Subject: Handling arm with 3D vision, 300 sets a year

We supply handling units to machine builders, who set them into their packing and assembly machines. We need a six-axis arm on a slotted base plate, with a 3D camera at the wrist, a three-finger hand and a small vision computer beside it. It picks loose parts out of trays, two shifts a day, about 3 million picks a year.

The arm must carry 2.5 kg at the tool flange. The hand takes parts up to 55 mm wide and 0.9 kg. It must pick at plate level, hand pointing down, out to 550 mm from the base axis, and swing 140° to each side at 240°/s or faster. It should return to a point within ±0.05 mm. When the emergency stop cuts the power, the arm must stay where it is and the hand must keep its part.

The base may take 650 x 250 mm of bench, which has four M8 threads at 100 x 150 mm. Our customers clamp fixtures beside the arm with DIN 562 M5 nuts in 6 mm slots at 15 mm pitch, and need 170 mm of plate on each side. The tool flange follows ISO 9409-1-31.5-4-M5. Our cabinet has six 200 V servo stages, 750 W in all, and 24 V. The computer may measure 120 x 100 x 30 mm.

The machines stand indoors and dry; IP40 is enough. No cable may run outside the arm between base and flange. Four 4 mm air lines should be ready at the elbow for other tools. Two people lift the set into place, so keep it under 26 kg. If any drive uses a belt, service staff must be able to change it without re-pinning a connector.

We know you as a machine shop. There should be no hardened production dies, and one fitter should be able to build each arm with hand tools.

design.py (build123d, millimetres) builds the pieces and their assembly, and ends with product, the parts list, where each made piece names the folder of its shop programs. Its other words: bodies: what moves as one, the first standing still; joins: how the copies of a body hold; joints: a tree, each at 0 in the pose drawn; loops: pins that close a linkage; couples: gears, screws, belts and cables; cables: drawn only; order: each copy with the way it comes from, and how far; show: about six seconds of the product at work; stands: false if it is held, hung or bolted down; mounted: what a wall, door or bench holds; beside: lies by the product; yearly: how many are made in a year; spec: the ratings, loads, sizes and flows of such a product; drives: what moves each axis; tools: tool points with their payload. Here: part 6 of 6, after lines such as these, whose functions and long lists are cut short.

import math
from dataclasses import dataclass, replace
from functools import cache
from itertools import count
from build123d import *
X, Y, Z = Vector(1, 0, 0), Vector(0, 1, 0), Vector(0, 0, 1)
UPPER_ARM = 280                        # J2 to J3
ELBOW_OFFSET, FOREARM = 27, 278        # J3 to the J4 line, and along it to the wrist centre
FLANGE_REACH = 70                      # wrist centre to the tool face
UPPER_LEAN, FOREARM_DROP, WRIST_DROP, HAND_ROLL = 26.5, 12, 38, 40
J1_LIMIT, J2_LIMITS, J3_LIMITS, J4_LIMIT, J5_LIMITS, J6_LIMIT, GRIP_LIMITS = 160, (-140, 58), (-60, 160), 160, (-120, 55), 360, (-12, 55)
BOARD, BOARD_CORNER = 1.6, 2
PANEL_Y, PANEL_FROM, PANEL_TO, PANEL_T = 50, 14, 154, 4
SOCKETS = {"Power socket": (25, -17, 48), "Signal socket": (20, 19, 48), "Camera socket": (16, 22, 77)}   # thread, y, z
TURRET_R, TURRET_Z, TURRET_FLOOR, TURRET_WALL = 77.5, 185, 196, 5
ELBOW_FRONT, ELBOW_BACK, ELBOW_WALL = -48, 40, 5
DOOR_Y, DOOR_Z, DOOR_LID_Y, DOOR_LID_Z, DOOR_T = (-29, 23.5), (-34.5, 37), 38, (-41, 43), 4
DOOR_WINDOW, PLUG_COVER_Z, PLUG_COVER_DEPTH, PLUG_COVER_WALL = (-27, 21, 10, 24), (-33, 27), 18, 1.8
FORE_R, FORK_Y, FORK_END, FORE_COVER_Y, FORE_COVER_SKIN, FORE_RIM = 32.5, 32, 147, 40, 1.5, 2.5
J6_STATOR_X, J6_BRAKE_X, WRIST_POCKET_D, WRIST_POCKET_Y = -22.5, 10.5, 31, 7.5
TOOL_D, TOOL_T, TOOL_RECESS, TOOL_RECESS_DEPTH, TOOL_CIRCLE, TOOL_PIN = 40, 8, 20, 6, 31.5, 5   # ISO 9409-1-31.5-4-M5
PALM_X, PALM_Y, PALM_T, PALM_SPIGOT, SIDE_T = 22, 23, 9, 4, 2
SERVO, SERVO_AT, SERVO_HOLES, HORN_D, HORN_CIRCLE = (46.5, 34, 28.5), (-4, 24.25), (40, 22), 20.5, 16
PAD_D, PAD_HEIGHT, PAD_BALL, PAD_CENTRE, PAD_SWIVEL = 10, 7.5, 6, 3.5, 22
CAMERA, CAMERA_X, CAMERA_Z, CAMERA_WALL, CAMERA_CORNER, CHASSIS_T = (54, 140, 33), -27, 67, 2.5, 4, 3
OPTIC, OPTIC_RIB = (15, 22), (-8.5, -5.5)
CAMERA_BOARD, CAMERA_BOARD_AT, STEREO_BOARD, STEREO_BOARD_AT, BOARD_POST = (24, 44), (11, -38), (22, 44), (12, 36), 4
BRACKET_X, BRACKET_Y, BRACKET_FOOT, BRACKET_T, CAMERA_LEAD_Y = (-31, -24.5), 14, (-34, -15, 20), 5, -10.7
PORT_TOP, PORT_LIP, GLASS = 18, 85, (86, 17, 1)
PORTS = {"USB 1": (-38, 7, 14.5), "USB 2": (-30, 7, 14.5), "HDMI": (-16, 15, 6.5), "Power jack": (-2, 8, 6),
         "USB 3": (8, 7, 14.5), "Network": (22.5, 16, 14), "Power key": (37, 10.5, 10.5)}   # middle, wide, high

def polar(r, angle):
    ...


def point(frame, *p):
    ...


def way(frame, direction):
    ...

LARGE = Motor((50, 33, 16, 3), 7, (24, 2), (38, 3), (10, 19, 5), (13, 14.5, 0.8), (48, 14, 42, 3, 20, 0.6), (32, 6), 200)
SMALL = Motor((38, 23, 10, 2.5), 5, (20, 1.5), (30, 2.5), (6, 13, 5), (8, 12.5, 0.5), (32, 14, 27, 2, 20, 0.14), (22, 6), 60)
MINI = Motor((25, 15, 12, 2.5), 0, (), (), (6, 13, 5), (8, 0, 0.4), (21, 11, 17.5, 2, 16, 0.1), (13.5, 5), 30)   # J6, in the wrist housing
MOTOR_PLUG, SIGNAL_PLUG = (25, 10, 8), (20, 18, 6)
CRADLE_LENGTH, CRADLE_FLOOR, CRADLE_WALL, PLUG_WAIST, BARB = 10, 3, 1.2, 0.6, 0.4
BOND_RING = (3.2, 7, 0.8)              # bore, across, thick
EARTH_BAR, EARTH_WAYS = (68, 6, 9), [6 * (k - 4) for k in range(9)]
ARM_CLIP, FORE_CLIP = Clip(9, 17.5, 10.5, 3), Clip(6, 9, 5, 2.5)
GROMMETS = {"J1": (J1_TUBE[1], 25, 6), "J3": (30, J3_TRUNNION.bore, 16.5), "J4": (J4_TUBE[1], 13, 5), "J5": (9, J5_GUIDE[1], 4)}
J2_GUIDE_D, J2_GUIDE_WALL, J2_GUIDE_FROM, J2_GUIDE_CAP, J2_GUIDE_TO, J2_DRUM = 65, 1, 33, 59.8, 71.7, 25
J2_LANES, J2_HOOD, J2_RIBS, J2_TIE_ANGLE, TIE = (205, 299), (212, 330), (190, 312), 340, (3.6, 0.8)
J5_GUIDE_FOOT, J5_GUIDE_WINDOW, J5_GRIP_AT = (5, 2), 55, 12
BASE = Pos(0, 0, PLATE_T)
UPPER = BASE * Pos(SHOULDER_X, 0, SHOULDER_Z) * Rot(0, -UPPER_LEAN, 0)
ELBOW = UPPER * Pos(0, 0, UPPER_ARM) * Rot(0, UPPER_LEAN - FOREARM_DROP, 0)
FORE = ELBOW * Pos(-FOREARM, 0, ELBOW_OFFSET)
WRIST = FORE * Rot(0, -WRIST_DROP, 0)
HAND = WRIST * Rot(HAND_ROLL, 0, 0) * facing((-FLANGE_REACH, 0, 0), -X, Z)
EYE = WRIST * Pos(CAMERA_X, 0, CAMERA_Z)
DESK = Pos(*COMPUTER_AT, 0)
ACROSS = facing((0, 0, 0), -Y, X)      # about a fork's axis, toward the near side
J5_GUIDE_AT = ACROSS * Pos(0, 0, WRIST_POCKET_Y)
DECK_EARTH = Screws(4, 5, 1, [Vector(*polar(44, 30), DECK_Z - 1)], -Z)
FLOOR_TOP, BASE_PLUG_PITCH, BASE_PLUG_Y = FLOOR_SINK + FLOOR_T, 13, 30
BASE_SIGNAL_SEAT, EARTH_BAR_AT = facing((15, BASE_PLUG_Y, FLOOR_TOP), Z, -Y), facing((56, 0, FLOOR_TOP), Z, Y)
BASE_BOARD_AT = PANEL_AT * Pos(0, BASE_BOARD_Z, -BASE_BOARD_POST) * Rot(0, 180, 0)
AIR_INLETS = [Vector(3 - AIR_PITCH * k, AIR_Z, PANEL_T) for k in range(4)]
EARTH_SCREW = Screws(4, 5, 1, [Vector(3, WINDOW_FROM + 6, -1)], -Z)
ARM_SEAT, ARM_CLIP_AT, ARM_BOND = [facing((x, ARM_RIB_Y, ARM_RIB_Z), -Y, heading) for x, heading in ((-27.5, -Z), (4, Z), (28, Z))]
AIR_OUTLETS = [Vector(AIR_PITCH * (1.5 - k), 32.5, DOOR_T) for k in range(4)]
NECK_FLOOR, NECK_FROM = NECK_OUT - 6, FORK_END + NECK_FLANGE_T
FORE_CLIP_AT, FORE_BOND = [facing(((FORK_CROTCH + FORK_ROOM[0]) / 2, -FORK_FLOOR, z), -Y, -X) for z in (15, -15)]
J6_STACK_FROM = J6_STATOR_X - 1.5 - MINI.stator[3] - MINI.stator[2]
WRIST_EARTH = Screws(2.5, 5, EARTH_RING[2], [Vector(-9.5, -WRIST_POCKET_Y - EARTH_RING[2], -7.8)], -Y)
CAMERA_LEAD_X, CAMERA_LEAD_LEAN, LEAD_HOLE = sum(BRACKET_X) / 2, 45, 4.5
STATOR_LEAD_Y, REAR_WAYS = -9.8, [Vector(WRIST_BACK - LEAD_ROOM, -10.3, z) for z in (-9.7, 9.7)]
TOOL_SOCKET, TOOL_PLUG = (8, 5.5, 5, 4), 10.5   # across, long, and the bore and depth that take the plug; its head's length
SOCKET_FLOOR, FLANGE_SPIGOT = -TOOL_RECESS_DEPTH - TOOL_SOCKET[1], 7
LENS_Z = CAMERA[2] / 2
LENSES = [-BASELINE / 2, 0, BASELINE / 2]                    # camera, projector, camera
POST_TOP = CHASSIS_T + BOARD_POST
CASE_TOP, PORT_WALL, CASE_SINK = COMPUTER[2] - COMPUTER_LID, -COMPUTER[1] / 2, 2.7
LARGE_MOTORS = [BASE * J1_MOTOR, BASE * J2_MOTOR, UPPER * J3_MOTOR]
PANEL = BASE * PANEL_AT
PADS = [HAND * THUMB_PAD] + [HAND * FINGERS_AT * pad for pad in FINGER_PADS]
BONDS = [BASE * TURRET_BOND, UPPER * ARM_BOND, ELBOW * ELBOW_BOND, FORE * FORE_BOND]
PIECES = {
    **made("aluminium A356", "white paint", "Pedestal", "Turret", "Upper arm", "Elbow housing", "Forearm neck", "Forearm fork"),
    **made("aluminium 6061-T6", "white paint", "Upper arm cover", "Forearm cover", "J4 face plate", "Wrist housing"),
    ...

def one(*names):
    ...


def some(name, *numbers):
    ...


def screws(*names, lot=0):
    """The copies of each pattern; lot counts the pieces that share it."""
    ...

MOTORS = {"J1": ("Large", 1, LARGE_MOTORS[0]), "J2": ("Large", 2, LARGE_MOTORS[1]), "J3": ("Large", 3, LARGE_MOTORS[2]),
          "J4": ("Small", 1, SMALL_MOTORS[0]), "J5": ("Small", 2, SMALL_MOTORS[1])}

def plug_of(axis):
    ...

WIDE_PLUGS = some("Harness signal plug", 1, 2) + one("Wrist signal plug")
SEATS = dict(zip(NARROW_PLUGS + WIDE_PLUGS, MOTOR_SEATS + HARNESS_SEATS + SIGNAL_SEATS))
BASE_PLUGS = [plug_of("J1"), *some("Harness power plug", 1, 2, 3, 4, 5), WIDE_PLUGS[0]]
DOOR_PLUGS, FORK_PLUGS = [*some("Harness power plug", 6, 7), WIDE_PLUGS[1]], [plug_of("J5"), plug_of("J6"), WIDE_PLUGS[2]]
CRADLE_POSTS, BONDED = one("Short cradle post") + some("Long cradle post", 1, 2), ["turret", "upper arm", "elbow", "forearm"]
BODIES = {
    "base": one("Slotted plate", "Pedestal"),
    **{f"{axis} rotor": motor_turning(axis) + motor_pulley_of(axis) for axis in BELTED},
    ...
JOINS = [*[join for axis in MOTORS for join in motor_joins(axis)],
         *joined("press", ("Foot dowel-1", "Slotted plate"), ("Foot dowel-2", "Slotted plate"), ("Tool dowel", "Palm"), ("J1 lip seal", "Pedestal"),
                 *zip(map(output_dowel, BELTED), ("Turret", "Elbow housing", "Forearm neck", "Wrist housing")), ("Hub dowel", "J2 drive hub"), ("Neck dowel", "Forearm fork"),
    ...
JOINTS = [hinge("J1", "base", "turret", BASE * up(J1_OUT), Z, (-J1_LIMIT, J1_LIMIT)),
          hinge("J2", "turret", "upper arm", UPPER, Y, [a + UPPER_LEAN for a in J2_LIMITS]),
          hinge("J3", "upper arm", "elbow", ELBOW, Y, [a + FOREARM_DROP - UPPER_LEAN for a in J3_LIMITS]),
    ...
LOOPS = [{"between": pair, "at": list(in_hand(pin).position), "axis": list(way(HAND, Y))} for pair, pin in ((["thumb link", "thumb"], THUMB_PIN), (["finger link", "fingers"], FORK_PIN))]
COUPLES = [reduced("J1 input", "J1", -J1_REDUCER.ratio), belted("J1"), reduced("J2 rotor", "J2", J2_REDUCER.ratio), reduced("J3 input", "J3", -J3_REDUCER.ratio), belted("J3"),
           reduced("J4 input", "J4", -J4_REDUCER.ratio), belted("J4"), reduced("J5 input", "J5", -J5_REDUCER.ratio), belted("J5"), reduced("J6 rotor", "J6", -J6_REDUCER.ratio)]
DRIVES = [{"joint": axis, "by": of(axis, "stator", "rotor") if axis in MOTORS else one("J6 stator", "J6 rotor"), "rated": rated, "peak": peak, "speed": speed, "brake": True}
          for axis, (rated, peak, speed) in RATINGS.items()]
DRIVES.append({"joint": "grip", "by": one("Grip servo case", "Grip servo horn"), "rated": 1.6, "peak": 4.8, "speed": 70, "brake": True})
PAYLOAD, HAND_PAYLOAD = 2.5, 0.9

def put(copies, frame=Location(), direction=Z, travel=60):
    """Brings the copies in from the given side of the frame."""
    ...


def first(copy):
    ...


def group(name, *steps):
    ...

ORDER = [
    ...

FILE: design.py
    group("panel", first("Connector panel"), put(one(*SOCKETS) + some("Air fitting", 1, 2, 3, 4), PANEL), put(one(*[f"{name} nut" for name in SOCKETS]), PANEL, -Z),
          put("Earth ring terminal", PANEL, -Z), put(screws("Earth screw"), PANEL, -Z),
          put(some("Board post", 1, 2, 3, 4), PANEL, -Z), put("Encoder backup board", PANEL, -Z), put(screws("Backup board screw"), PANEL, -Z)),
    group("panel seal", first("Panel gasket"), put(some("Panel spacer", 1, 2, 3, 4, 5, 6), PANEL)), put("@panel seal", PANEL), put("@panel", PANEL), put(screws("Panel screw"), PANEL),
    group("computer", first("Computer case"), put("Computer window", DESK, Y), put(one("Computer board", "Computer ports")), put("Thermal pad"), put("Computer lid"), put(screws("Computer screw"), DESK, -Z)),
    put("@computer")]


# ---------------------------------------------------------------- harness
FRAMES = {"base": BASE, "turret": BASE, "upper arm": UPPER, "elbow": ELBOW, "forearm": FORE, "wrist": WRIST, "hand": HAND}
AIR, HAND_LEADS, HAND_CORES = [f"air {k + 1}" for k in range(4)], ["hand supply", "hand bus"], [f"hand core {k + 1}" for k in range(4)]
POWER, BASE_SIGNALS = [f"J{k} power" for k in range(1, 7)], ["camera", *HAND_LEADS]
HARNESS = {**{f"J{k} {kind}": d for k in range(1, 7) for kind, d in (("power", 4 if k < 4 else 3.2), ("encoder", 2.2))}, "camera": 3, **dict.fromkeys(HAND_LEADS, 1.3),
           "bond": 1.8, **dict.fromkeys(AIR, 4)}
MOTOR_LEADS = {"earth": 1.2, "phase power": 2.4, "brake": 1.4}       # from each motor's plug
SIZES = {**HARNESS, **MOTOR_LEADS, **dict.fromkeys(HAND_CORES, 0.65)}
PAST_J1 = list(HARNESS)[2:]
PAST_J2 = PAST_J1[2:]
PAST_J3 = PAST_J2[2:]
PAST_J4 = PAST_J3[2:-len(AIR)]
ELBOW_SIGNALS, FORK_SIGNALS, WRIST_SIGNALS = ["J5 encoder", "J6 encoder", *BASE_SIGNALS], ["J6 encoder", *BASE_SIGNALS], ["J6 encoder", "camera", *HAND_CORES]
PAST_J5 = [*WRIST_SIGNALS, "phase power", "brake", "bond"]
# Where a bundle bends to and fro, it lies in rows; its lines are not laced together, so each takes its own share of the slack.
ARM_ROWS = [AIR, [*POWER[2:], "camera"], [*[f"J{k} encoder" for k in range(3, 7)], *HAND_LEADS, "bond"]]
WRIST_ROWS = [["phase power", "J6 encoder", "camera"], ["bond", "brake", *HAND_CORES]]
BOARD_PLUG_H, BACKUP_PLUGS, BACKUP_PLUG_Y, BACKUP_INLET = 4.3, [11 * (k - 2.5) for k in range(6)], -9.5, (18.5, 12)
SUPPLY_INLET, SUPPLY_OUTLETS = (2, 12.8), ((3.5, -17), (-6.5, -11))


def at(body, x, y, z, heading=None):
    """A point of a cable, in its link's frame."""
    return body, point(FRAMES[body], x, y, z), heading and way(FRAMES[body], Vector(heading).normalized())


def on(body, frame, p, heading=None):
    return body, point(frame, *p), heading and way(frame, Vector(heading).normalized())


def cable(d, finish, stops):
    """Where no heading is given, the cable runs on smoothly."""
    through = []
    for k, (body, p, heading) in enumerate(stops):
        heading = heading or ((p - stops[k - 1][1]).normalized() + (stops[k + 1][1] - p).normalized()).normalized()
        through.append([body, [round(v, 2) for v in p], [round(v, 3) for v in heading]])
    return {"d": d, "finish": finish, "through": through}


def line(name, stops):
    finish = "blue plastic" if name in AIR else {"power": "orange rubber", "earth": "green plastic", "bond": "green plastic"}.get(name.split()[-1], "black rubber")
    return cable(SIZES[name], finish, stops)


@cache
def packed(*names):
    """The places in a round bundle: each line, the thickest first, lies as near the middle as it can."""
    spots = {}
    for name in sorted(names, key=SIZES.get, reverse=True):
        free = lambda p: all(math.dist(p, q) >= (SIZES[name] + SIZES[other]) / 2 for other, q in spots.items())
        spots[name] = next(filter(free, (polar(math.sqrt(k) / 20, 137.5 * k) for k in count())))
    return spots


def bundled(name, among):
    return packed(*among)[name]


def beside(sizes, k):
    """The middle of one of several things that lie side by side, from the middle of all."""
    return sum(sizes[:k]) + (sizes[k] - sum(sizes)) / 2


def laid(name, rows):
    """Its place in a flat bundle: across it, and through it."""
    k, row = next((k, row) for k, row in enumerate(rows) if name in row)
    return beside([SIZES[other] for other in row], row.index(name)), beside([max(map(SIZES.get, row)) for row in rows], k)


def circling(body, frame, r, angle, z, inward=0, rising=0):
    """A point of a cable that runs anticlockwise about the frame's z."""
    return on(body, frame, (*polar(r, angle), z), (*polar(1, angle + 90 + inward), rising))


CARRIERS = {copy: next((body for body, copies in BODIES.items() if copy in copies), "base") for copy in SEATS}


def at_plug(plug, end, y=0):
    """Where a lead enters a plug (-1), or leaves it (1)."""
    long, _, high = SIGNAL_PLUG if plug in WIDE_PLUGS else MOTOR_PLUG
    return on(CARRIERS[plug], SEATS[plug], (end * long / 2, y, CRADLE_FLOOR + high / 2), X)


def in_row(name, names, spread=1.2):
    return spread * laid(name, [names])[0]


def base_plug(name, end):
    return at_plug(BASE_PLUGS[POWER.index(name)], end) if name in POWER else at_plug(BASE_PLUGS[-1], end, in_row(name, BASE_SIGNALS))


def door_plug(name, end):
    return at_plug(DOOR_PLUGS[POWER.index(name) - 4], end) if name in POWER else at_plug(DOOR_PLUGS[-1], end, in_row(name, ELBOW_SIGNALS))


def local(stop):
    """A cable's point in its link's frame."""
    return point(FRAMES[stop[0]].inverse(), stop[1])


def half_turn(body, start, across, out):
    """A half circle that sets off from start toward out, and ends so far across; in the link's frame."""
    r, out = Vector(across) / 2, out * Vector(across).length / 2
    return [at(body, *(start + r * (1 - cos) + out * sin), out * cos + r * sin) for cos, sin in (polar(1, angle) for angle in range(45, 181, 45))]


def at_bond(link, leaving, angle):
    """At the rim of one of the two terminals."""
    out = Vector(*polar(1, angle))
    return on(link, BONDS[BONDED.index(link)], out * (BOND_RING[1] / 2 - 0.2) + Z * (leaving + 0.5) * BOND_RING[2], (out + Z * 2.5) * (1 if leaving else -1))


def at_bar(k, side=1):
    """A way of the earth bar, from the plugs' side (1) or the panel's (-1)."""
    return on("base", BASE * EARTH_BAR_AT, (EARTH_WAYS[k], side * 0.5, EARTH_BAR[2] / 2), Y)


def at_socket(name, a=0, b=0):
    _, y, z = SOCKETS[name]
    return on("base", PANEL, (y + a, z + b, PANEL_T - 10), -Z)


def tail(name):
    """From the panel's socket, in an arch that lets the panel be laid aside, to its plug on the floor."""
    start = at_socket("Power socket", *bundled(name, POWER)) if name in POWER else at_socket("Camera socket") if name == "camera" else at_socket("Signal socket", in_row(name, HAND_LEADS, 2), -4)
    inlet = base_plug(name, -1)
    (x, y, z), (_, from_y, from_z) = local(inlet), local(start)
    side, k = math.copysign(1, y), POWER.index(name) if name in POWER else BASE_SIGNALS.index(name)
    return line(name, [start, at("base", 62, from_y + 5 * side, from_z + 8), at("base", x + 18, side * (44 + 1.5 * k), 62 + 2 * k, (-1, 0.2 * side, 0)),
                       at("base", x, y + 14 * side, z + 16, -Z), inlet])


def earth_tail(k):
    """The earth core and screen of a power lead, from the bar to its plug."""
    inlet, start = at_plug(BASE_PLUGS[k], -1, -3.5), at_bar(5 - k)
    x, y, z = local(inlet)
    lane = y - 14 + 1.4 * k
    return line("earth", [start, at("base", 46 - 1.4 * k, local(start).Y - 7, FLOOR_TOP + 3, -Y), at("base", 37.5, lane, FLOOR_TOP + 1.5, -X),
                          *[at("base", x + 6, lane, FLOOR_TOP + 1.5, -X)] * (k < 5), inlet])


def from_base(name):
    """From its plug, fitting or terminal to the foot of the J1 axis."""
    x, y = bundled(name, PAST_J1) if name in PAST_J1 else (0, 0)
    if name in AIR:
        k = AIR.index(name)
        return [on("base", PANEL, AIR_INLETS[k] - Z * 9, -Z), at("base", 58, AIR_INLETS[k].X / 2 + 4, 62), at("base", 30, y + 9 - 4.5 * k, 44, -X), at("base", x + 6, y, 72, (-0.15, 0, 1))]
    if name.endswith("encoder"):
        u = BACKUP_PLUGS[int(name[1]) - 1]
        sag = [at("base", 32, 0.5 * u, 64, -X), at("base", x + 10, y + 0.2 * u, 86)] if name in PAST_J1 else []
        return [on("base", BASE * BASE_BOARD_AT, (u, BACKUP_PLUG_Y, BOARD + BOARD_PLUG_H), Z), on("base", BASE * BASE_BOARD_AT, (0.8 * u, BACKUP_PLUG_Y - 18, 26)), *sag]
    if name == "bond":
        return [at_bar(6), at("base", 20, 8, 40)]
    outlet = base_plug(name, 1)
    u, v, w = local(outlet)
    return [outlet, at("base", 0.9 * u, v - math.copysign(15, v), w + 17, (-0.012 * u, 0, 1))]


def through_j1(name):
    """Up the hollow axis; it twists all the way from the pedestal's floor to J2."""
    x, y = bundled(name, PAST_J1)
    return [at("base", x, y, 120, Z), at("turret", x, y, TURRET_FLOOR + 9, Z)]


def round_j2(r, angle, z, heading=None):
    """A point about the J2 motor's axis."""
    return on("turret", LARGE_MOTORS[1], (*polar(r, angle), z), heading)


J2_LANE_R, J2_WRAP_R, J2_WRAP_Z = (LARGE.d + J2_GUIDE_D) / 4 - J2_GUIDE_WALL / 2, (J2_DRUM + J2_GUIDE_D) / 4 - J2_GUIDE_WALL / 2, (J2_GUIDE_CAP + J2_GUIDE_TO) / 2
J2_LOOP_R, J2_LOOP_Z, J2_LOOP_X, UNDER_COVER = 25, 100, (18.5, 0), -64.3   # radius, height, where it starts and ends across the arm; the rows' middle
J3_BENDS, J3_LOOP_R, J3_LOOP_AT = (16, 19.5), 18, (4, -10, 47)              # into the trunnion and out of it; the loop under the elbow's roof
DOOR_BEND = 10                                                              # below the plugs on the elbow's door


def in_rows(body, name, centre, heading, side=X):
    """The line's place where the rows run through this point; side lies along them."""
    (a, b), heading = laid(name, ARM_ROWS), Vector(heading).normalized()
    side = (side - heading * side.dot(heading)).normalized()
    return at(body, *(Vector(centre) + side * a + side.cross(heading) * b), heading)


def j2_loop(name):
    """A full turn, which closes by 57 mm as J2 leans right forward, and opens by 43 mm as it leans back."""
    start, end = J2_LOOP_X
    turn_ = [(Vector(start + (end - start) * k / 4, UNDER_COVER + J2_LOOP_R, J2_LOOP_Z) + (-Y * J2_LOOP_R).rotate(Axis.X, -90 * k),
              Z.rotate(Axis.X, -90 * k) + X * (0 < k < 4) * (end - start) / (2 * math.pi * J2_LOOP_R)) for k in range(5)]
    clamp = [(point(ARM_CLIP_AT, side * ARM_CLIP.long / 2, 0, ARM_CLIP.high / 2), Z) for side in (-1, 1)]
    return [in_rows("upper arm", name, centre, heading) for centre, heading in [((15, UNDER_COVER, 50), Z), *turn_, *clamp]]


def through_j2(name):
    """Side by side between motor and guide, then in rows through the tie, round the drum, and by the loop to the clamp in the upper arm."""
    lanes, motor = [other for row in ARM_ROWS[::-1] for other in row], LARGE_MOTORS[1]
    widths = [SIZES[other] for other in lanes]
    u = beside(widths, lanes.index(name)) / sum(widths) + 0.5
    angle, (a, b) = J2_LANES[0] + u * (J2_LANES[1] - J2_LANES[0]), laid(name, ARM_ROWS)
    r, z, turned = J2_WRAP_R + a, J2_WRAP_Z + b, angle + 26
    middle = [circling("turret", motor, (J2_LANE_R + 3 * r) / 4, (turned + J2_TIE_ANGLE) / 2, z, 0.6 * (J2_LANE_R - r))] if angle < 260 else []
    return [round_j2(55, 302 + 14 * u, 14 * u), round_j2(35, angle + 36 - 26 * u, 9 + 10 * u), round_j2(J2_LANE_R, angle, J2_GUIDE_FROM - 1, Z),
            round_j2(J2_LANE_R, angle, z - 13, Z), circling("turret", motor, (3 * J2_LANE_R + r) / 4 - 0.3, turned, z, 2 * (J2_LANE_R - r)), *middle,
            circling("turret", motor, r, J2_TIE_ANGLE, z), circling("upper arm", motor, r, UPPER_LEAN + 8, z), *j2_loop(name)]


def through_j3(name):
    """Loose from the clamp on: under the cover, through the trunnion, up the elbow's side and round under its roof."""
    (first_r, second_r), (x, y, z) = J3_BENDS, J3_LOOP_AT
    wall = UNDER_COVER + first_r + second_r
    return [in_rows("upper arm", name, (2, UNDER_COVER, 212), Z), in_rows("upper arm", name, (0, UNDER_COVER, UPPER_ARM - first_r), Z),
            in_rows("upper arm", name, (0, UNDER_COVER + first_r, UPPER_ARM), Y), in_rows("elbow", name, (-7, wall, second_r + 3), (-0.35, 0, 1)),
            in_rows("elbow", name, (x - J3_LOOP_R, y, z), Y), in_rows("elbow", name, (x, y + J3_LOOP_R, z), X, -Y)]


def to_door(name, start):
    """From under the roof down to the door, and out through its window."""
    (_, from_y, from_z), inlet = local(start), door_plug(name, -1)
    y, z = max(min(local(inlet).Y, DOOR_WINDOW[1] - 3 - in_row(name, ELBOW_SIGNALS[::-1]) - 5.4 if name in ELBOW_SIGNALS else 0), DOOR_WINDOW[0] + 4), sum(DOOR_WINDOW[2:]) / 2 + 1
    return [at("elbow", 21, (from_y + y) / 2, (from_z + z) / 2, (4, y - from_y, z - from_z)), at("elbow", ELBOW_BACK, y, z, X), inlet]


def through_j4(name):
    """From its plug on the door it turns back through the window, and twists all the way along the axis to the fork."""
    (y, z), straight = bundled(name, PAST_J4), [(ELBOW_FRONT + 26, "elbow"), (NECK_FLOOR - 12 - FOREARM, "forearm")]
    axis = [on(body, ELBOW, (x, y, ELBOW_OFFSET + z), -X) for x, body in straight]
    if name == "bond":
        return [at_bond("elbow", 1, -20), at("elbow", -8, y - 14, 25, X), *half_turn("elbow", Vector(0, y - 14, ELBOW_OFFSET + z), Y * 14, X), *axis]
    outlet, sill = door_plug(name, 1), sum(DOOR_WINDOW[2:]) / 2
    x, u, _ = local(outlet)
    return [outlet, *half_turn("elbow", local(outlet), (2 + z, -math.copysign(2 * DOOR_BEND, u), 0), -Z), at("elbow", x + 2 + z, y, sill - 13, Z),
            at("elbow", ELBOW_BACK, y, sill + z, -X), at("elbow", 0, y, ELBOW_OFFSET + z, -X), *axis]


J5_SPIRAL, J5_SPIRAL_Y = ((21.5, 90), (19, 180), (16.5, 270), (13.5, 375)), 33.5      # radius and angle; from the forearm's middle


def through_j5(name):
    """From the clamp it winds inward round the guide's drum, and in through the trunnion, which the guide keeps off it."""
    (a, b), (x, z) = laid(name, WRIST_ROWS), bundled(name, PAST_J5)
    (r, angle), guide, window = J5_SPIRAL[-1], WRIST * J5_GUIDE_AT, J5_SPIRAL[-1][1] - WRIST_DROP
    return [*[on("forearm", FORE * FORE_CLIP_AT, (end * FORE_CLIP.long / 2, -a, FORE_CLIP.high / 2 + b), X) for end in (-1, 1)],
            *[circling("forearm", FORE * ACROSS, r + a, angle, J5_SPIRAL_Y + b, 5) for r, angle in J5_SPIRAL[:-1]],
            circling("wrist", guide, r + a, window, J5_SPIRAL_Y + b - WRIST_POCKET_Y, 5),
            circling("wrist", guide, 8.5 + a / 2, window + 70, J5_SPIRAL_Y + b - WRIST_POCKET_Y - 0.5, 50, -0.35),
            *[on("wrist", guide, (x, z, J5_GRIP_AT + high), -Z) for high in (GROMMETS["J5"][2], 0.5)]]


def motor_of(axis):
    return LARGE if MOTORS[axis][0] == "Large" else SMALL


def motor_plug(axis, end, y=0):
    return at_plug(plug_of(axis), end, y)


def into_encoder(axis, heading):
    m = motor_of(axis)
    mouth = Vector(m.encoder[0] / 2 + 2.5, 0, m.tail - 2) if heading == -X else Vector(m.encoder[0] / 2 + 1.2, 0, m.tail - 2) - heading * 2.5
    return on(CARRIERS[plug_of(axis)], MOTORS[axis][2], mouth, heading)


def last_stretch(name, start):
    """To its plug, encoder or air fitting."""
    if name in AIR:
        y, high, _ = AIR_OUTLETS[AIR.index(name)]
        return [at("elbow", ELBOW_BACK + DOOR_T - 9, y, high, X)]
    if name in PAST_J4:
        return to_door(name, start)
    if name == "J3 power":
        inlet = motor_plug("J3", -1)
        rise = Vector(local(start).X, local(start).Y, local(inlet).Z)
        return [at("upper arm", *rise, Z), *half_turn("upper arm", rise, local(inlet) - rise, Z)]
    return {"J1 encoder": [at("base", -5, -28, 76), into_encoder("J1", Y)],
            "J2 power": [at("turret", 16, 12, 248, (1, 0.8, 0)), at("turret", 33, 26, 219, -Z), motor_plug("J2", -1)],
            "J2 encoder": [round_j2(50, -42, 8), round_j2(34, -8, 15), round_j2(J2_LANE_R, 12, J2_GUIDE_FROM - 1, Z), round_j2(29.5, 6, 48, (0, -0.2, 1)), into_encoder("J2", -X)],
            "J3 encoder": [*half_turn("upper arm", local(start), X * -15.5, Z), at("upper arm", -17, -40, 104), into_encoder("J3", -Z)],
            "J4 power": [at("elbow", 19, -3, 39, (0.3, -1, -0.6)), at("elbow", 30, -20, 17), motor_plug("J4", -1)],
            "J4 encoder": [at("elbow", 26, 11, 28, (0.2, 0, -1)), at("elbow", 31, 11, -19, -Z), *half_turn("elbow", Vector(31, 11, -20), (-10, -11, 0), -Z)[:-1], into_encoder("J4", -X)]}[name]


def in_fork(name):
    if name == "J5 encoder":
        return [at("forearm", FORK_END + 6, -13, 4), at("forearm", FORK_END - 13, -20, 4.5), at("forearm", 115, -22.5, 1.5), into_encoder("J5", -X)]
    inlet = motor_plug(name[:2], -1) if name in POWER else at_plug(FORK_PLUGS[-1], -1, -in_row(name, FORK_SIGNALS, 1))
    _, y, z = local(inlet)
    return [at("forearm", FORK_END, 0.78 * y, 0.78 * z), inlet]


def in_wrist(name):
    lead_y, (_, way_y, way_z) = CAMERA_LEAD_Y, REAR_WAYS[1]
    if name in HAND_CORES:
        y, z = polar(0.55, 45 + 90 * HAND_CORES.index(name))
        lane = [(11, way_y, way_z, (1, 0, 0.15)), (28, way_y, way_z, X), (35.5, way_y / 2, way_z / 2, (0, -way_y, -way_z)), (29, 0, 0, -X)]
        return [at("wrist", x, a + y, b + z, heading) for x, a, b, heading in lane] + [on("hand", WRIST, (-SOCKET_FLOOR - FLANGE_REACH, y, z), -X)]
    return {"phase power": [at("wrist", x, STATOR_LEAD_Y, 0, -X) for x in (-13, J6_STACK_FROM + MINI.stator[2] + MINI.stator[3])],
            "J6 encoder": [at("wrist", 8, -11.5, -7), at("wrist", 20.5, way_y - 0.5, -way_z - 0.5, X), at("wrist", 26, -8.8, -2.5, (0, 0.3, 1))],
            "bond": [on("wrist", WRIST, WRIST_EARTH.at[0] + Vector(1.7, 0, 1.7), (-0.4, 1, -0.3))],
            "brake": [at("wrist", 6, -11.5, -6), at("wrist", 15, -8.3, -6.5, (1, 0.4, 0.3))],
            "camera": [at("wrist", -11.5, lead_y, 8.8, (-1, 0, 1)), at("wrist", -24.7, lead_y, 22, (-1, 0, 1)), at("wrist", CAMERA_LEAD_X, lead_y, 29.5, Z),
                       on("wrist", EYE, (CAMERA_LEAD_X - CAMERA_X, lead_y, 17), Z), on("wrist", EYE, (7, -17.5, 27), (1, -0.85, 0)), on_supply(SUPPLY_INLET, -Z)]}[name]

def on_supply(spot, heading):
    return on("wrist", EYE * Pos(*CAMERA_BOARD_AT, POST_TOP), (*spot, BOARD + BOARD_PLUG_H), heading)


def on_stereo(x, y, heading):
    return on("wrist", EYE * Pos(*STEREO_BOARD_AT, POST_TOP), (x, y, BOARD + 4), heading)


def into_optic(y):
    return on("wrist", EYE, (OPTIC_RIB[0], y, LENS_Z), -X)


def run(name):
    """From the pedestal to its motor, or to the elbow's door."""
    stops = from_base(name)
    for among, joint in ((PAST_J1, through_j1), (PAST_J2, through_j2), (PAST_J3, through_j3)):
        stops += joint(name) if name in among else []
    return line(name, stops + last_stretch(name, stops[-1]))


def forearm_run(name):
    return line(name, through_j4(name) + in_fork(name))


def wrist_run(name):
    """The wrist's own leads start at the two plugs in the fork."""
    a, b = laid(name, WRIST_ROWS)
    if name in WRIST_SIGNALS:
        u = in_row(name, WRIST_SIGNALS, 1)
        start = [at_plug(FORK_PLUGS[-1], 1, -u), at("forearm", 98, -21.5, 18 + u)]
    else:
        u = in_row(name, list(MOTOR_LEADS))
        start = [motor_plug("J6", 1, u), at("forearm", 104.5, -22, -8 - u, (-0.45, -1, -0.35)), at("forearm", 90, -32 - b, -7 - u)]
    return line(name, [*start, at("forearm", 70, -32.5 - b, a + (16 if name in WRIST_SIGNALS else 10))] + through_j5(name) + in_wrist(name))


def bond_runs():
    """Link to link, from the earth bar to the wrist."""
    name = "bond"
    stretches = [[*from_base(name), *through_j1(name), at("turret", 10, -12, 228, (1, -1, 0)), at_bond("turret", 0, 135)],
                 [at_bond("turret", 1, 180), at("turret", -2, -16, 218), *through_j2(name), at("upper arm", 18, -61, 184, X), at_bond("upper arm", 0, 0)],
                 [at_bond("upper arm", 1, 40), *through_j3(name)[:-1], at("elbow", -8.5, 0, 50, (-0.5, 1, -0.1)), at("elbow", -16, 2, 47, (-1, -0.6, -0.5)), at("elbow", -18, -9, 41), at("elbow", -21.5, -18, 35.5), at_bond("elbow", 0, 50)],
                 [*through_j4(name), at("forearm", FORK_END, -14, -8.5), at("forearm", 131, -20, -11.5), at("forearm", 100, -26, -18), at("forearm", 68, -34, -18), at_bond("forearm", 0, 165)],
                 [at_bond("forearm", 1, 225), at("forearm", 68, -35, 0, Z), *through_j5(name), *in_wrist(name)]]
    return [line(name, stops) for stops in stretches]


# From each plug toward its motor.
LEAD_WAYS = {"J1": [(-38, -7, 22), (-24, -22, 52), (-19, -38, 76)], "J2": [(31, -23, 214), (14, -27, 246), (-35, -24, 261)],
             "J3": [(-22, -57, 139), (-25, -42, 84), (-18, -12, 68)], "J4": [(28.5, -21.5, -30.5), (17, -19, -32.5)],
             "J5": [(97, -10.5, -21), (91.5, -8.5, -23), (89, -3, -23.6), (91.5, 2.8, -23.6), (98, 5, -23.2), (111, 5, -18)]}


def motor_lead(axis, name):
    m, frame, body, shift = motor_of(axis), MOTORS[axis][2], CARRIERS[plug_of(axis)], in_row(name, list(MOTOR_LEADS))
    side, r = way(SEATS[plug_of(axis)], Y) * shift * (axis != "J5"), m.d / 2
    guided = [((r + 1.5, -9, J2_GUIDE_FROM - 1), Z)] if axis == "J2" else []
    ends = {"phase power": [((r + 8.5, -8, m.lead_at), Y), ((r + 0.5, 0, m.lead_at), -X), ((m.stator[0] / 2 - 1.6, 0, m.lead_at), -X)],
            "earth": [((r + 4, -8, m.earth_at + 13), (0, 0.6, -0.8)), ((r + 0.3, 0, m.earth_at + 2.4), (-0.3, 0, -1))],
            "brake": [*guided, ((r + 2, -6, m.back + 6), None), ((m.brake[0] / 2 - 0.1, 0, m.back + 7), (-1, 0.5, 0))]}[name]
    way_there = [(body, point(FRAMES[body], p) + side, None) for p in LEAD_WAYS[axis]]
    return line(name, [motor_plug(axis, 1, shift), *way_there, *[on(body, frame, p, heading) for p, heading in ends]])


def servo_lead(name):
    """From the hand's plug along the palm's groove; the loop lets the hand be held off while it is plugged."""
    y, back = 1.5 * HAND_LEADS.index(name) - 0.75, SERVO_AT[0] - SERVO[0] / 2
    return line(name, [at("hand", 0, y, TOOL_PLUG - TOOL_RECESS_DEPTH, Z), at("hand", -4.5, y, PALM_T - 0.5, -X), at("hand", back, y, PALM_T - 1.5, -X),
                       at("hand", back - 4.5, y, PALM_T + 3, Z), at("hand", back, y, PALM_T + 7.5, X)])


# The arm's rails come from the controller's cabinet, fused there, through the three sockets on the panel.
# Its stop button takes the torque off all six servo stages, drops the brakes and cuts the hand's 24 V; the hand's worm keeps its grip.
#   200 V three-phase from one servo stage each: J1 to J3 1.6 A (4.8 at peak), J4 and J5 0.6 A (1.8), J6 0.4 A (1.2): power socket, "Jn power", motor plug, "phase power".
#   24 V, 1.3 A, from six brake outputs: two more cores of "Jn power", motor plug, "brake".
#   5 V, 0.6 A, and an RS-485 pair each for the encoders: signal socket, backup board (its 3.6 V cell keeps the turn counts), "Jn encoder".
#   24 V, 0.7 A, and RS-485 for the grip servo: signal socket, "hand supply" and "hand bus", wrist signal plug, four loose cores through the hollow J6 shaft, tool socket, hand plug.
#   24 V, 0.3 A, from the cabinet, and Ethernet to the vision computer: camera socket, "camera", wrist signal plug, supply board; this gives 5 V, 1 A to the stereo board, its two cameras and the projector.
#   12 V, 0.5 A, from the vision computer's own mains adapter: its jack, and two leads to its board.
#   The leads between cabinet, robot and computer belong to the installation, and are left out.
#   Earth: phases and brakes take 30 of the power socket's 32 poles. Of the other two, one goes to the panel and one to the earth bar, in 1.5 mm2. From the bar go a lead to the deck,
#   the earth core and screen of each "Jn power" (motor plug, "earth", a screw in the motor's housing, or for J6 in the fork), and the 1 mm2 "bond", screwed to turret, upper arm, elbow, fork and wrist in turn: 0.035 ohm in all.
#   Four 4 mm air lines, 4 bar, run from the panel to the elbow for other tools.
# The cores are fine-stranded, in thin-wall ETFE: six of 0.25 mm2 in "J1 power" to "J3 power", six of 0.14 mm2 in "J4 power" to "J6 power", five of 0.05 mm2 in "Jn encoder",
# six of 0.05 mm2 in "camera", all these under a spiral screen made for torsion; the hand's leads are of 0.08 mm2.
# The harness parts at plugs in the pedestal, at the elbow and in the fork. The main length is made and tested on the bench, and its plugs pass J1, J2 and J3 one at a time;
# the forearm's length is pinned in its tube, and comes off with the forearm and the J4 reducer. So neither belt asks for a contact to be drawn.
# It is laid without twist in the middle of each range, twists along the axes of J1, J3, J4 and J6, and winds on a drum at J2 and J5.
CABLES = [*map(tail, POWER + BASE_SIGNALS), *map(earth_tail, range(len(POWER))), *[run(name) for name in list(HARNESS)[1:] if name != "bond"], *map(forearm_run, PAST_J4[:-1]),
          *map(wrist_run, PAST_J5[:-1]), *bond_runs(), *[motor_lead(axis, name) for axis in MOTORS for name in MOTOR_LEADS], *map(servo_lead, HAND_LEADS),
          line("earth", [motor_plug("J6", 1, in_row("earth", list(MOTOR_LEADS))), at("forearm", 104, -23, -6.5), at("forearm", 88, -30, -13), at("forearm", 66, -33, -14), at_bond("forearm", 0, 190)]),
          cable(2.4, "green plastic", [at_socket("Power socket", -9, 5), on("base", PANEL, (-13, 42, -24)), on("base", PANEL, (EARTH_SCREW.at[0].X - 4.7, EARTH_SCREW.at[0].Y, -1), Z)]),
          cable(2.4, "green plastic", [at_socket("Power socket", 9, 5), at("base", 64, 8, 66, (-0.3, 1, 0)), at("base", 67, 20, 18, -Z), at_bar(7, -1)]),
          cable(2.4, "green plastic", [at_bar(8), at("base", 42, 26, 24), at("base", 40, 28, 110, Z), on("base", BASE, DECK_EARTH.at[0] + Y * 4.7, Z)]),
          cable(5, "black rubber", [at_socket("Signal socket", 0, 3), on("base", PANEL, (30, 92, -56)),
                                    on("base", BASE * BASE_BOARD_AT, (*BACKUP_INLET, BOARD + BOARD_PLUG_H), -Z)]),
          cable(2, "black rubber", [on_supply(SUPPLY_OUTLETS[0], Z), on("wrist", EYE, (20, -40, 26), Y), on("wrist", EYE, (16, 10, 26), Y), on_stereo(0, -12, -Z)]),
          cable(1.2, "black rubber", [on_supply(SUPPLY_OUTLETS[1], Z), on("wrist", EYE, (7, -26, 21), Y), on("wrist", EYE, (7, -9, 18), Y), into_optic(0)]),
          *[cable(1.2, finish, [on("base", DESK, (PORTS["Power jack"][0] + x, PORT_WALL + 15, PORT_TOP - 4.5), Y), on("base", DESK, (PORTS["Power jack"][0] + x, PORT_WALL + 20, PORT_TOP), Z)])
            for x, finish in ((-1.5, "red plastic"), (1.5, "black plastic"))],
          cable(1, "black rubber", [on_stereo(-1, 12, Z), into_optic(LENSES[2])]),
          cable(1, "black rubber", [on_stereo(1, 12, Z), on("wrist", EYE, (7, 48, 28), -X), on("wrist", EYE, (1, 40, 28), -Y), on("wrist", EYE, (2, -30, 28), -Y), on("wrist", EYE, (0, -42, 21), (-0.3, -0.3, -1)), into_optic(LENSES[0])])]

product = {
    "name": "Six-axis robot arm with wrist 3D camera and three-finger gripper",
    "yearly": 300,
    "pieces": PIECES, "bodies": BODIES, "joins": JOINS, "joints": JOINTS, "loops": LOOPS, "couples": COUPLES, "drives": DRIVES, "cables": CABLES, "order": ORDER,
    "tools": [{"on": "Tool flange-1", "at": list(HAND.position), "payload_kg": PAYLOAD},
              {"on": "Thumb finger-1", "at": list(point(PADS[0], 0, 0, PAD_HEIGHT)), "payload_kg": HAND_PAYLOAD}],
    "show": [{"move": {"J1": 35, "J2": 20, "J3": -12, "J5": -30, "J6": 40, "grip": GRIP_LIMITS[1]}, "seconds": 1.2},
             {"move": {"J2": -22, "J3": -25, "J5": 7}, "seconds": 1},
             {"move": {"grip": GRIP_LIMITS[0]}, "seconds": 1},
             {"move": {"J1": -50, "J2": 25, "J3": 5, "J4": 45, "J5": -10, "J6": 130}, "seconds": 1.4},
             {"move": {"J1": -85, "J2": -15, "J3": -30, "J4": 0, "J5": 5}, "seconds": 1},
             {"move": {"grip": GRIP_LIMITS[1]}, "seconds": 1},
             {"move": {"J1": 0, "J2": 0, "J3": 0, "J5": 0, "J6": 0, "grip": 0}, "seconds": 1.2}],
    "stands": False, "mounted": one("Slotted plate"), "beside": one("Computer case"),
    "spec": {"grams": 23000, "volts": 200, "watts": 750, "ip": 40, "mates": [["Tool flange-1", f"PCD {TOOL_CIRCLE}"]]}}
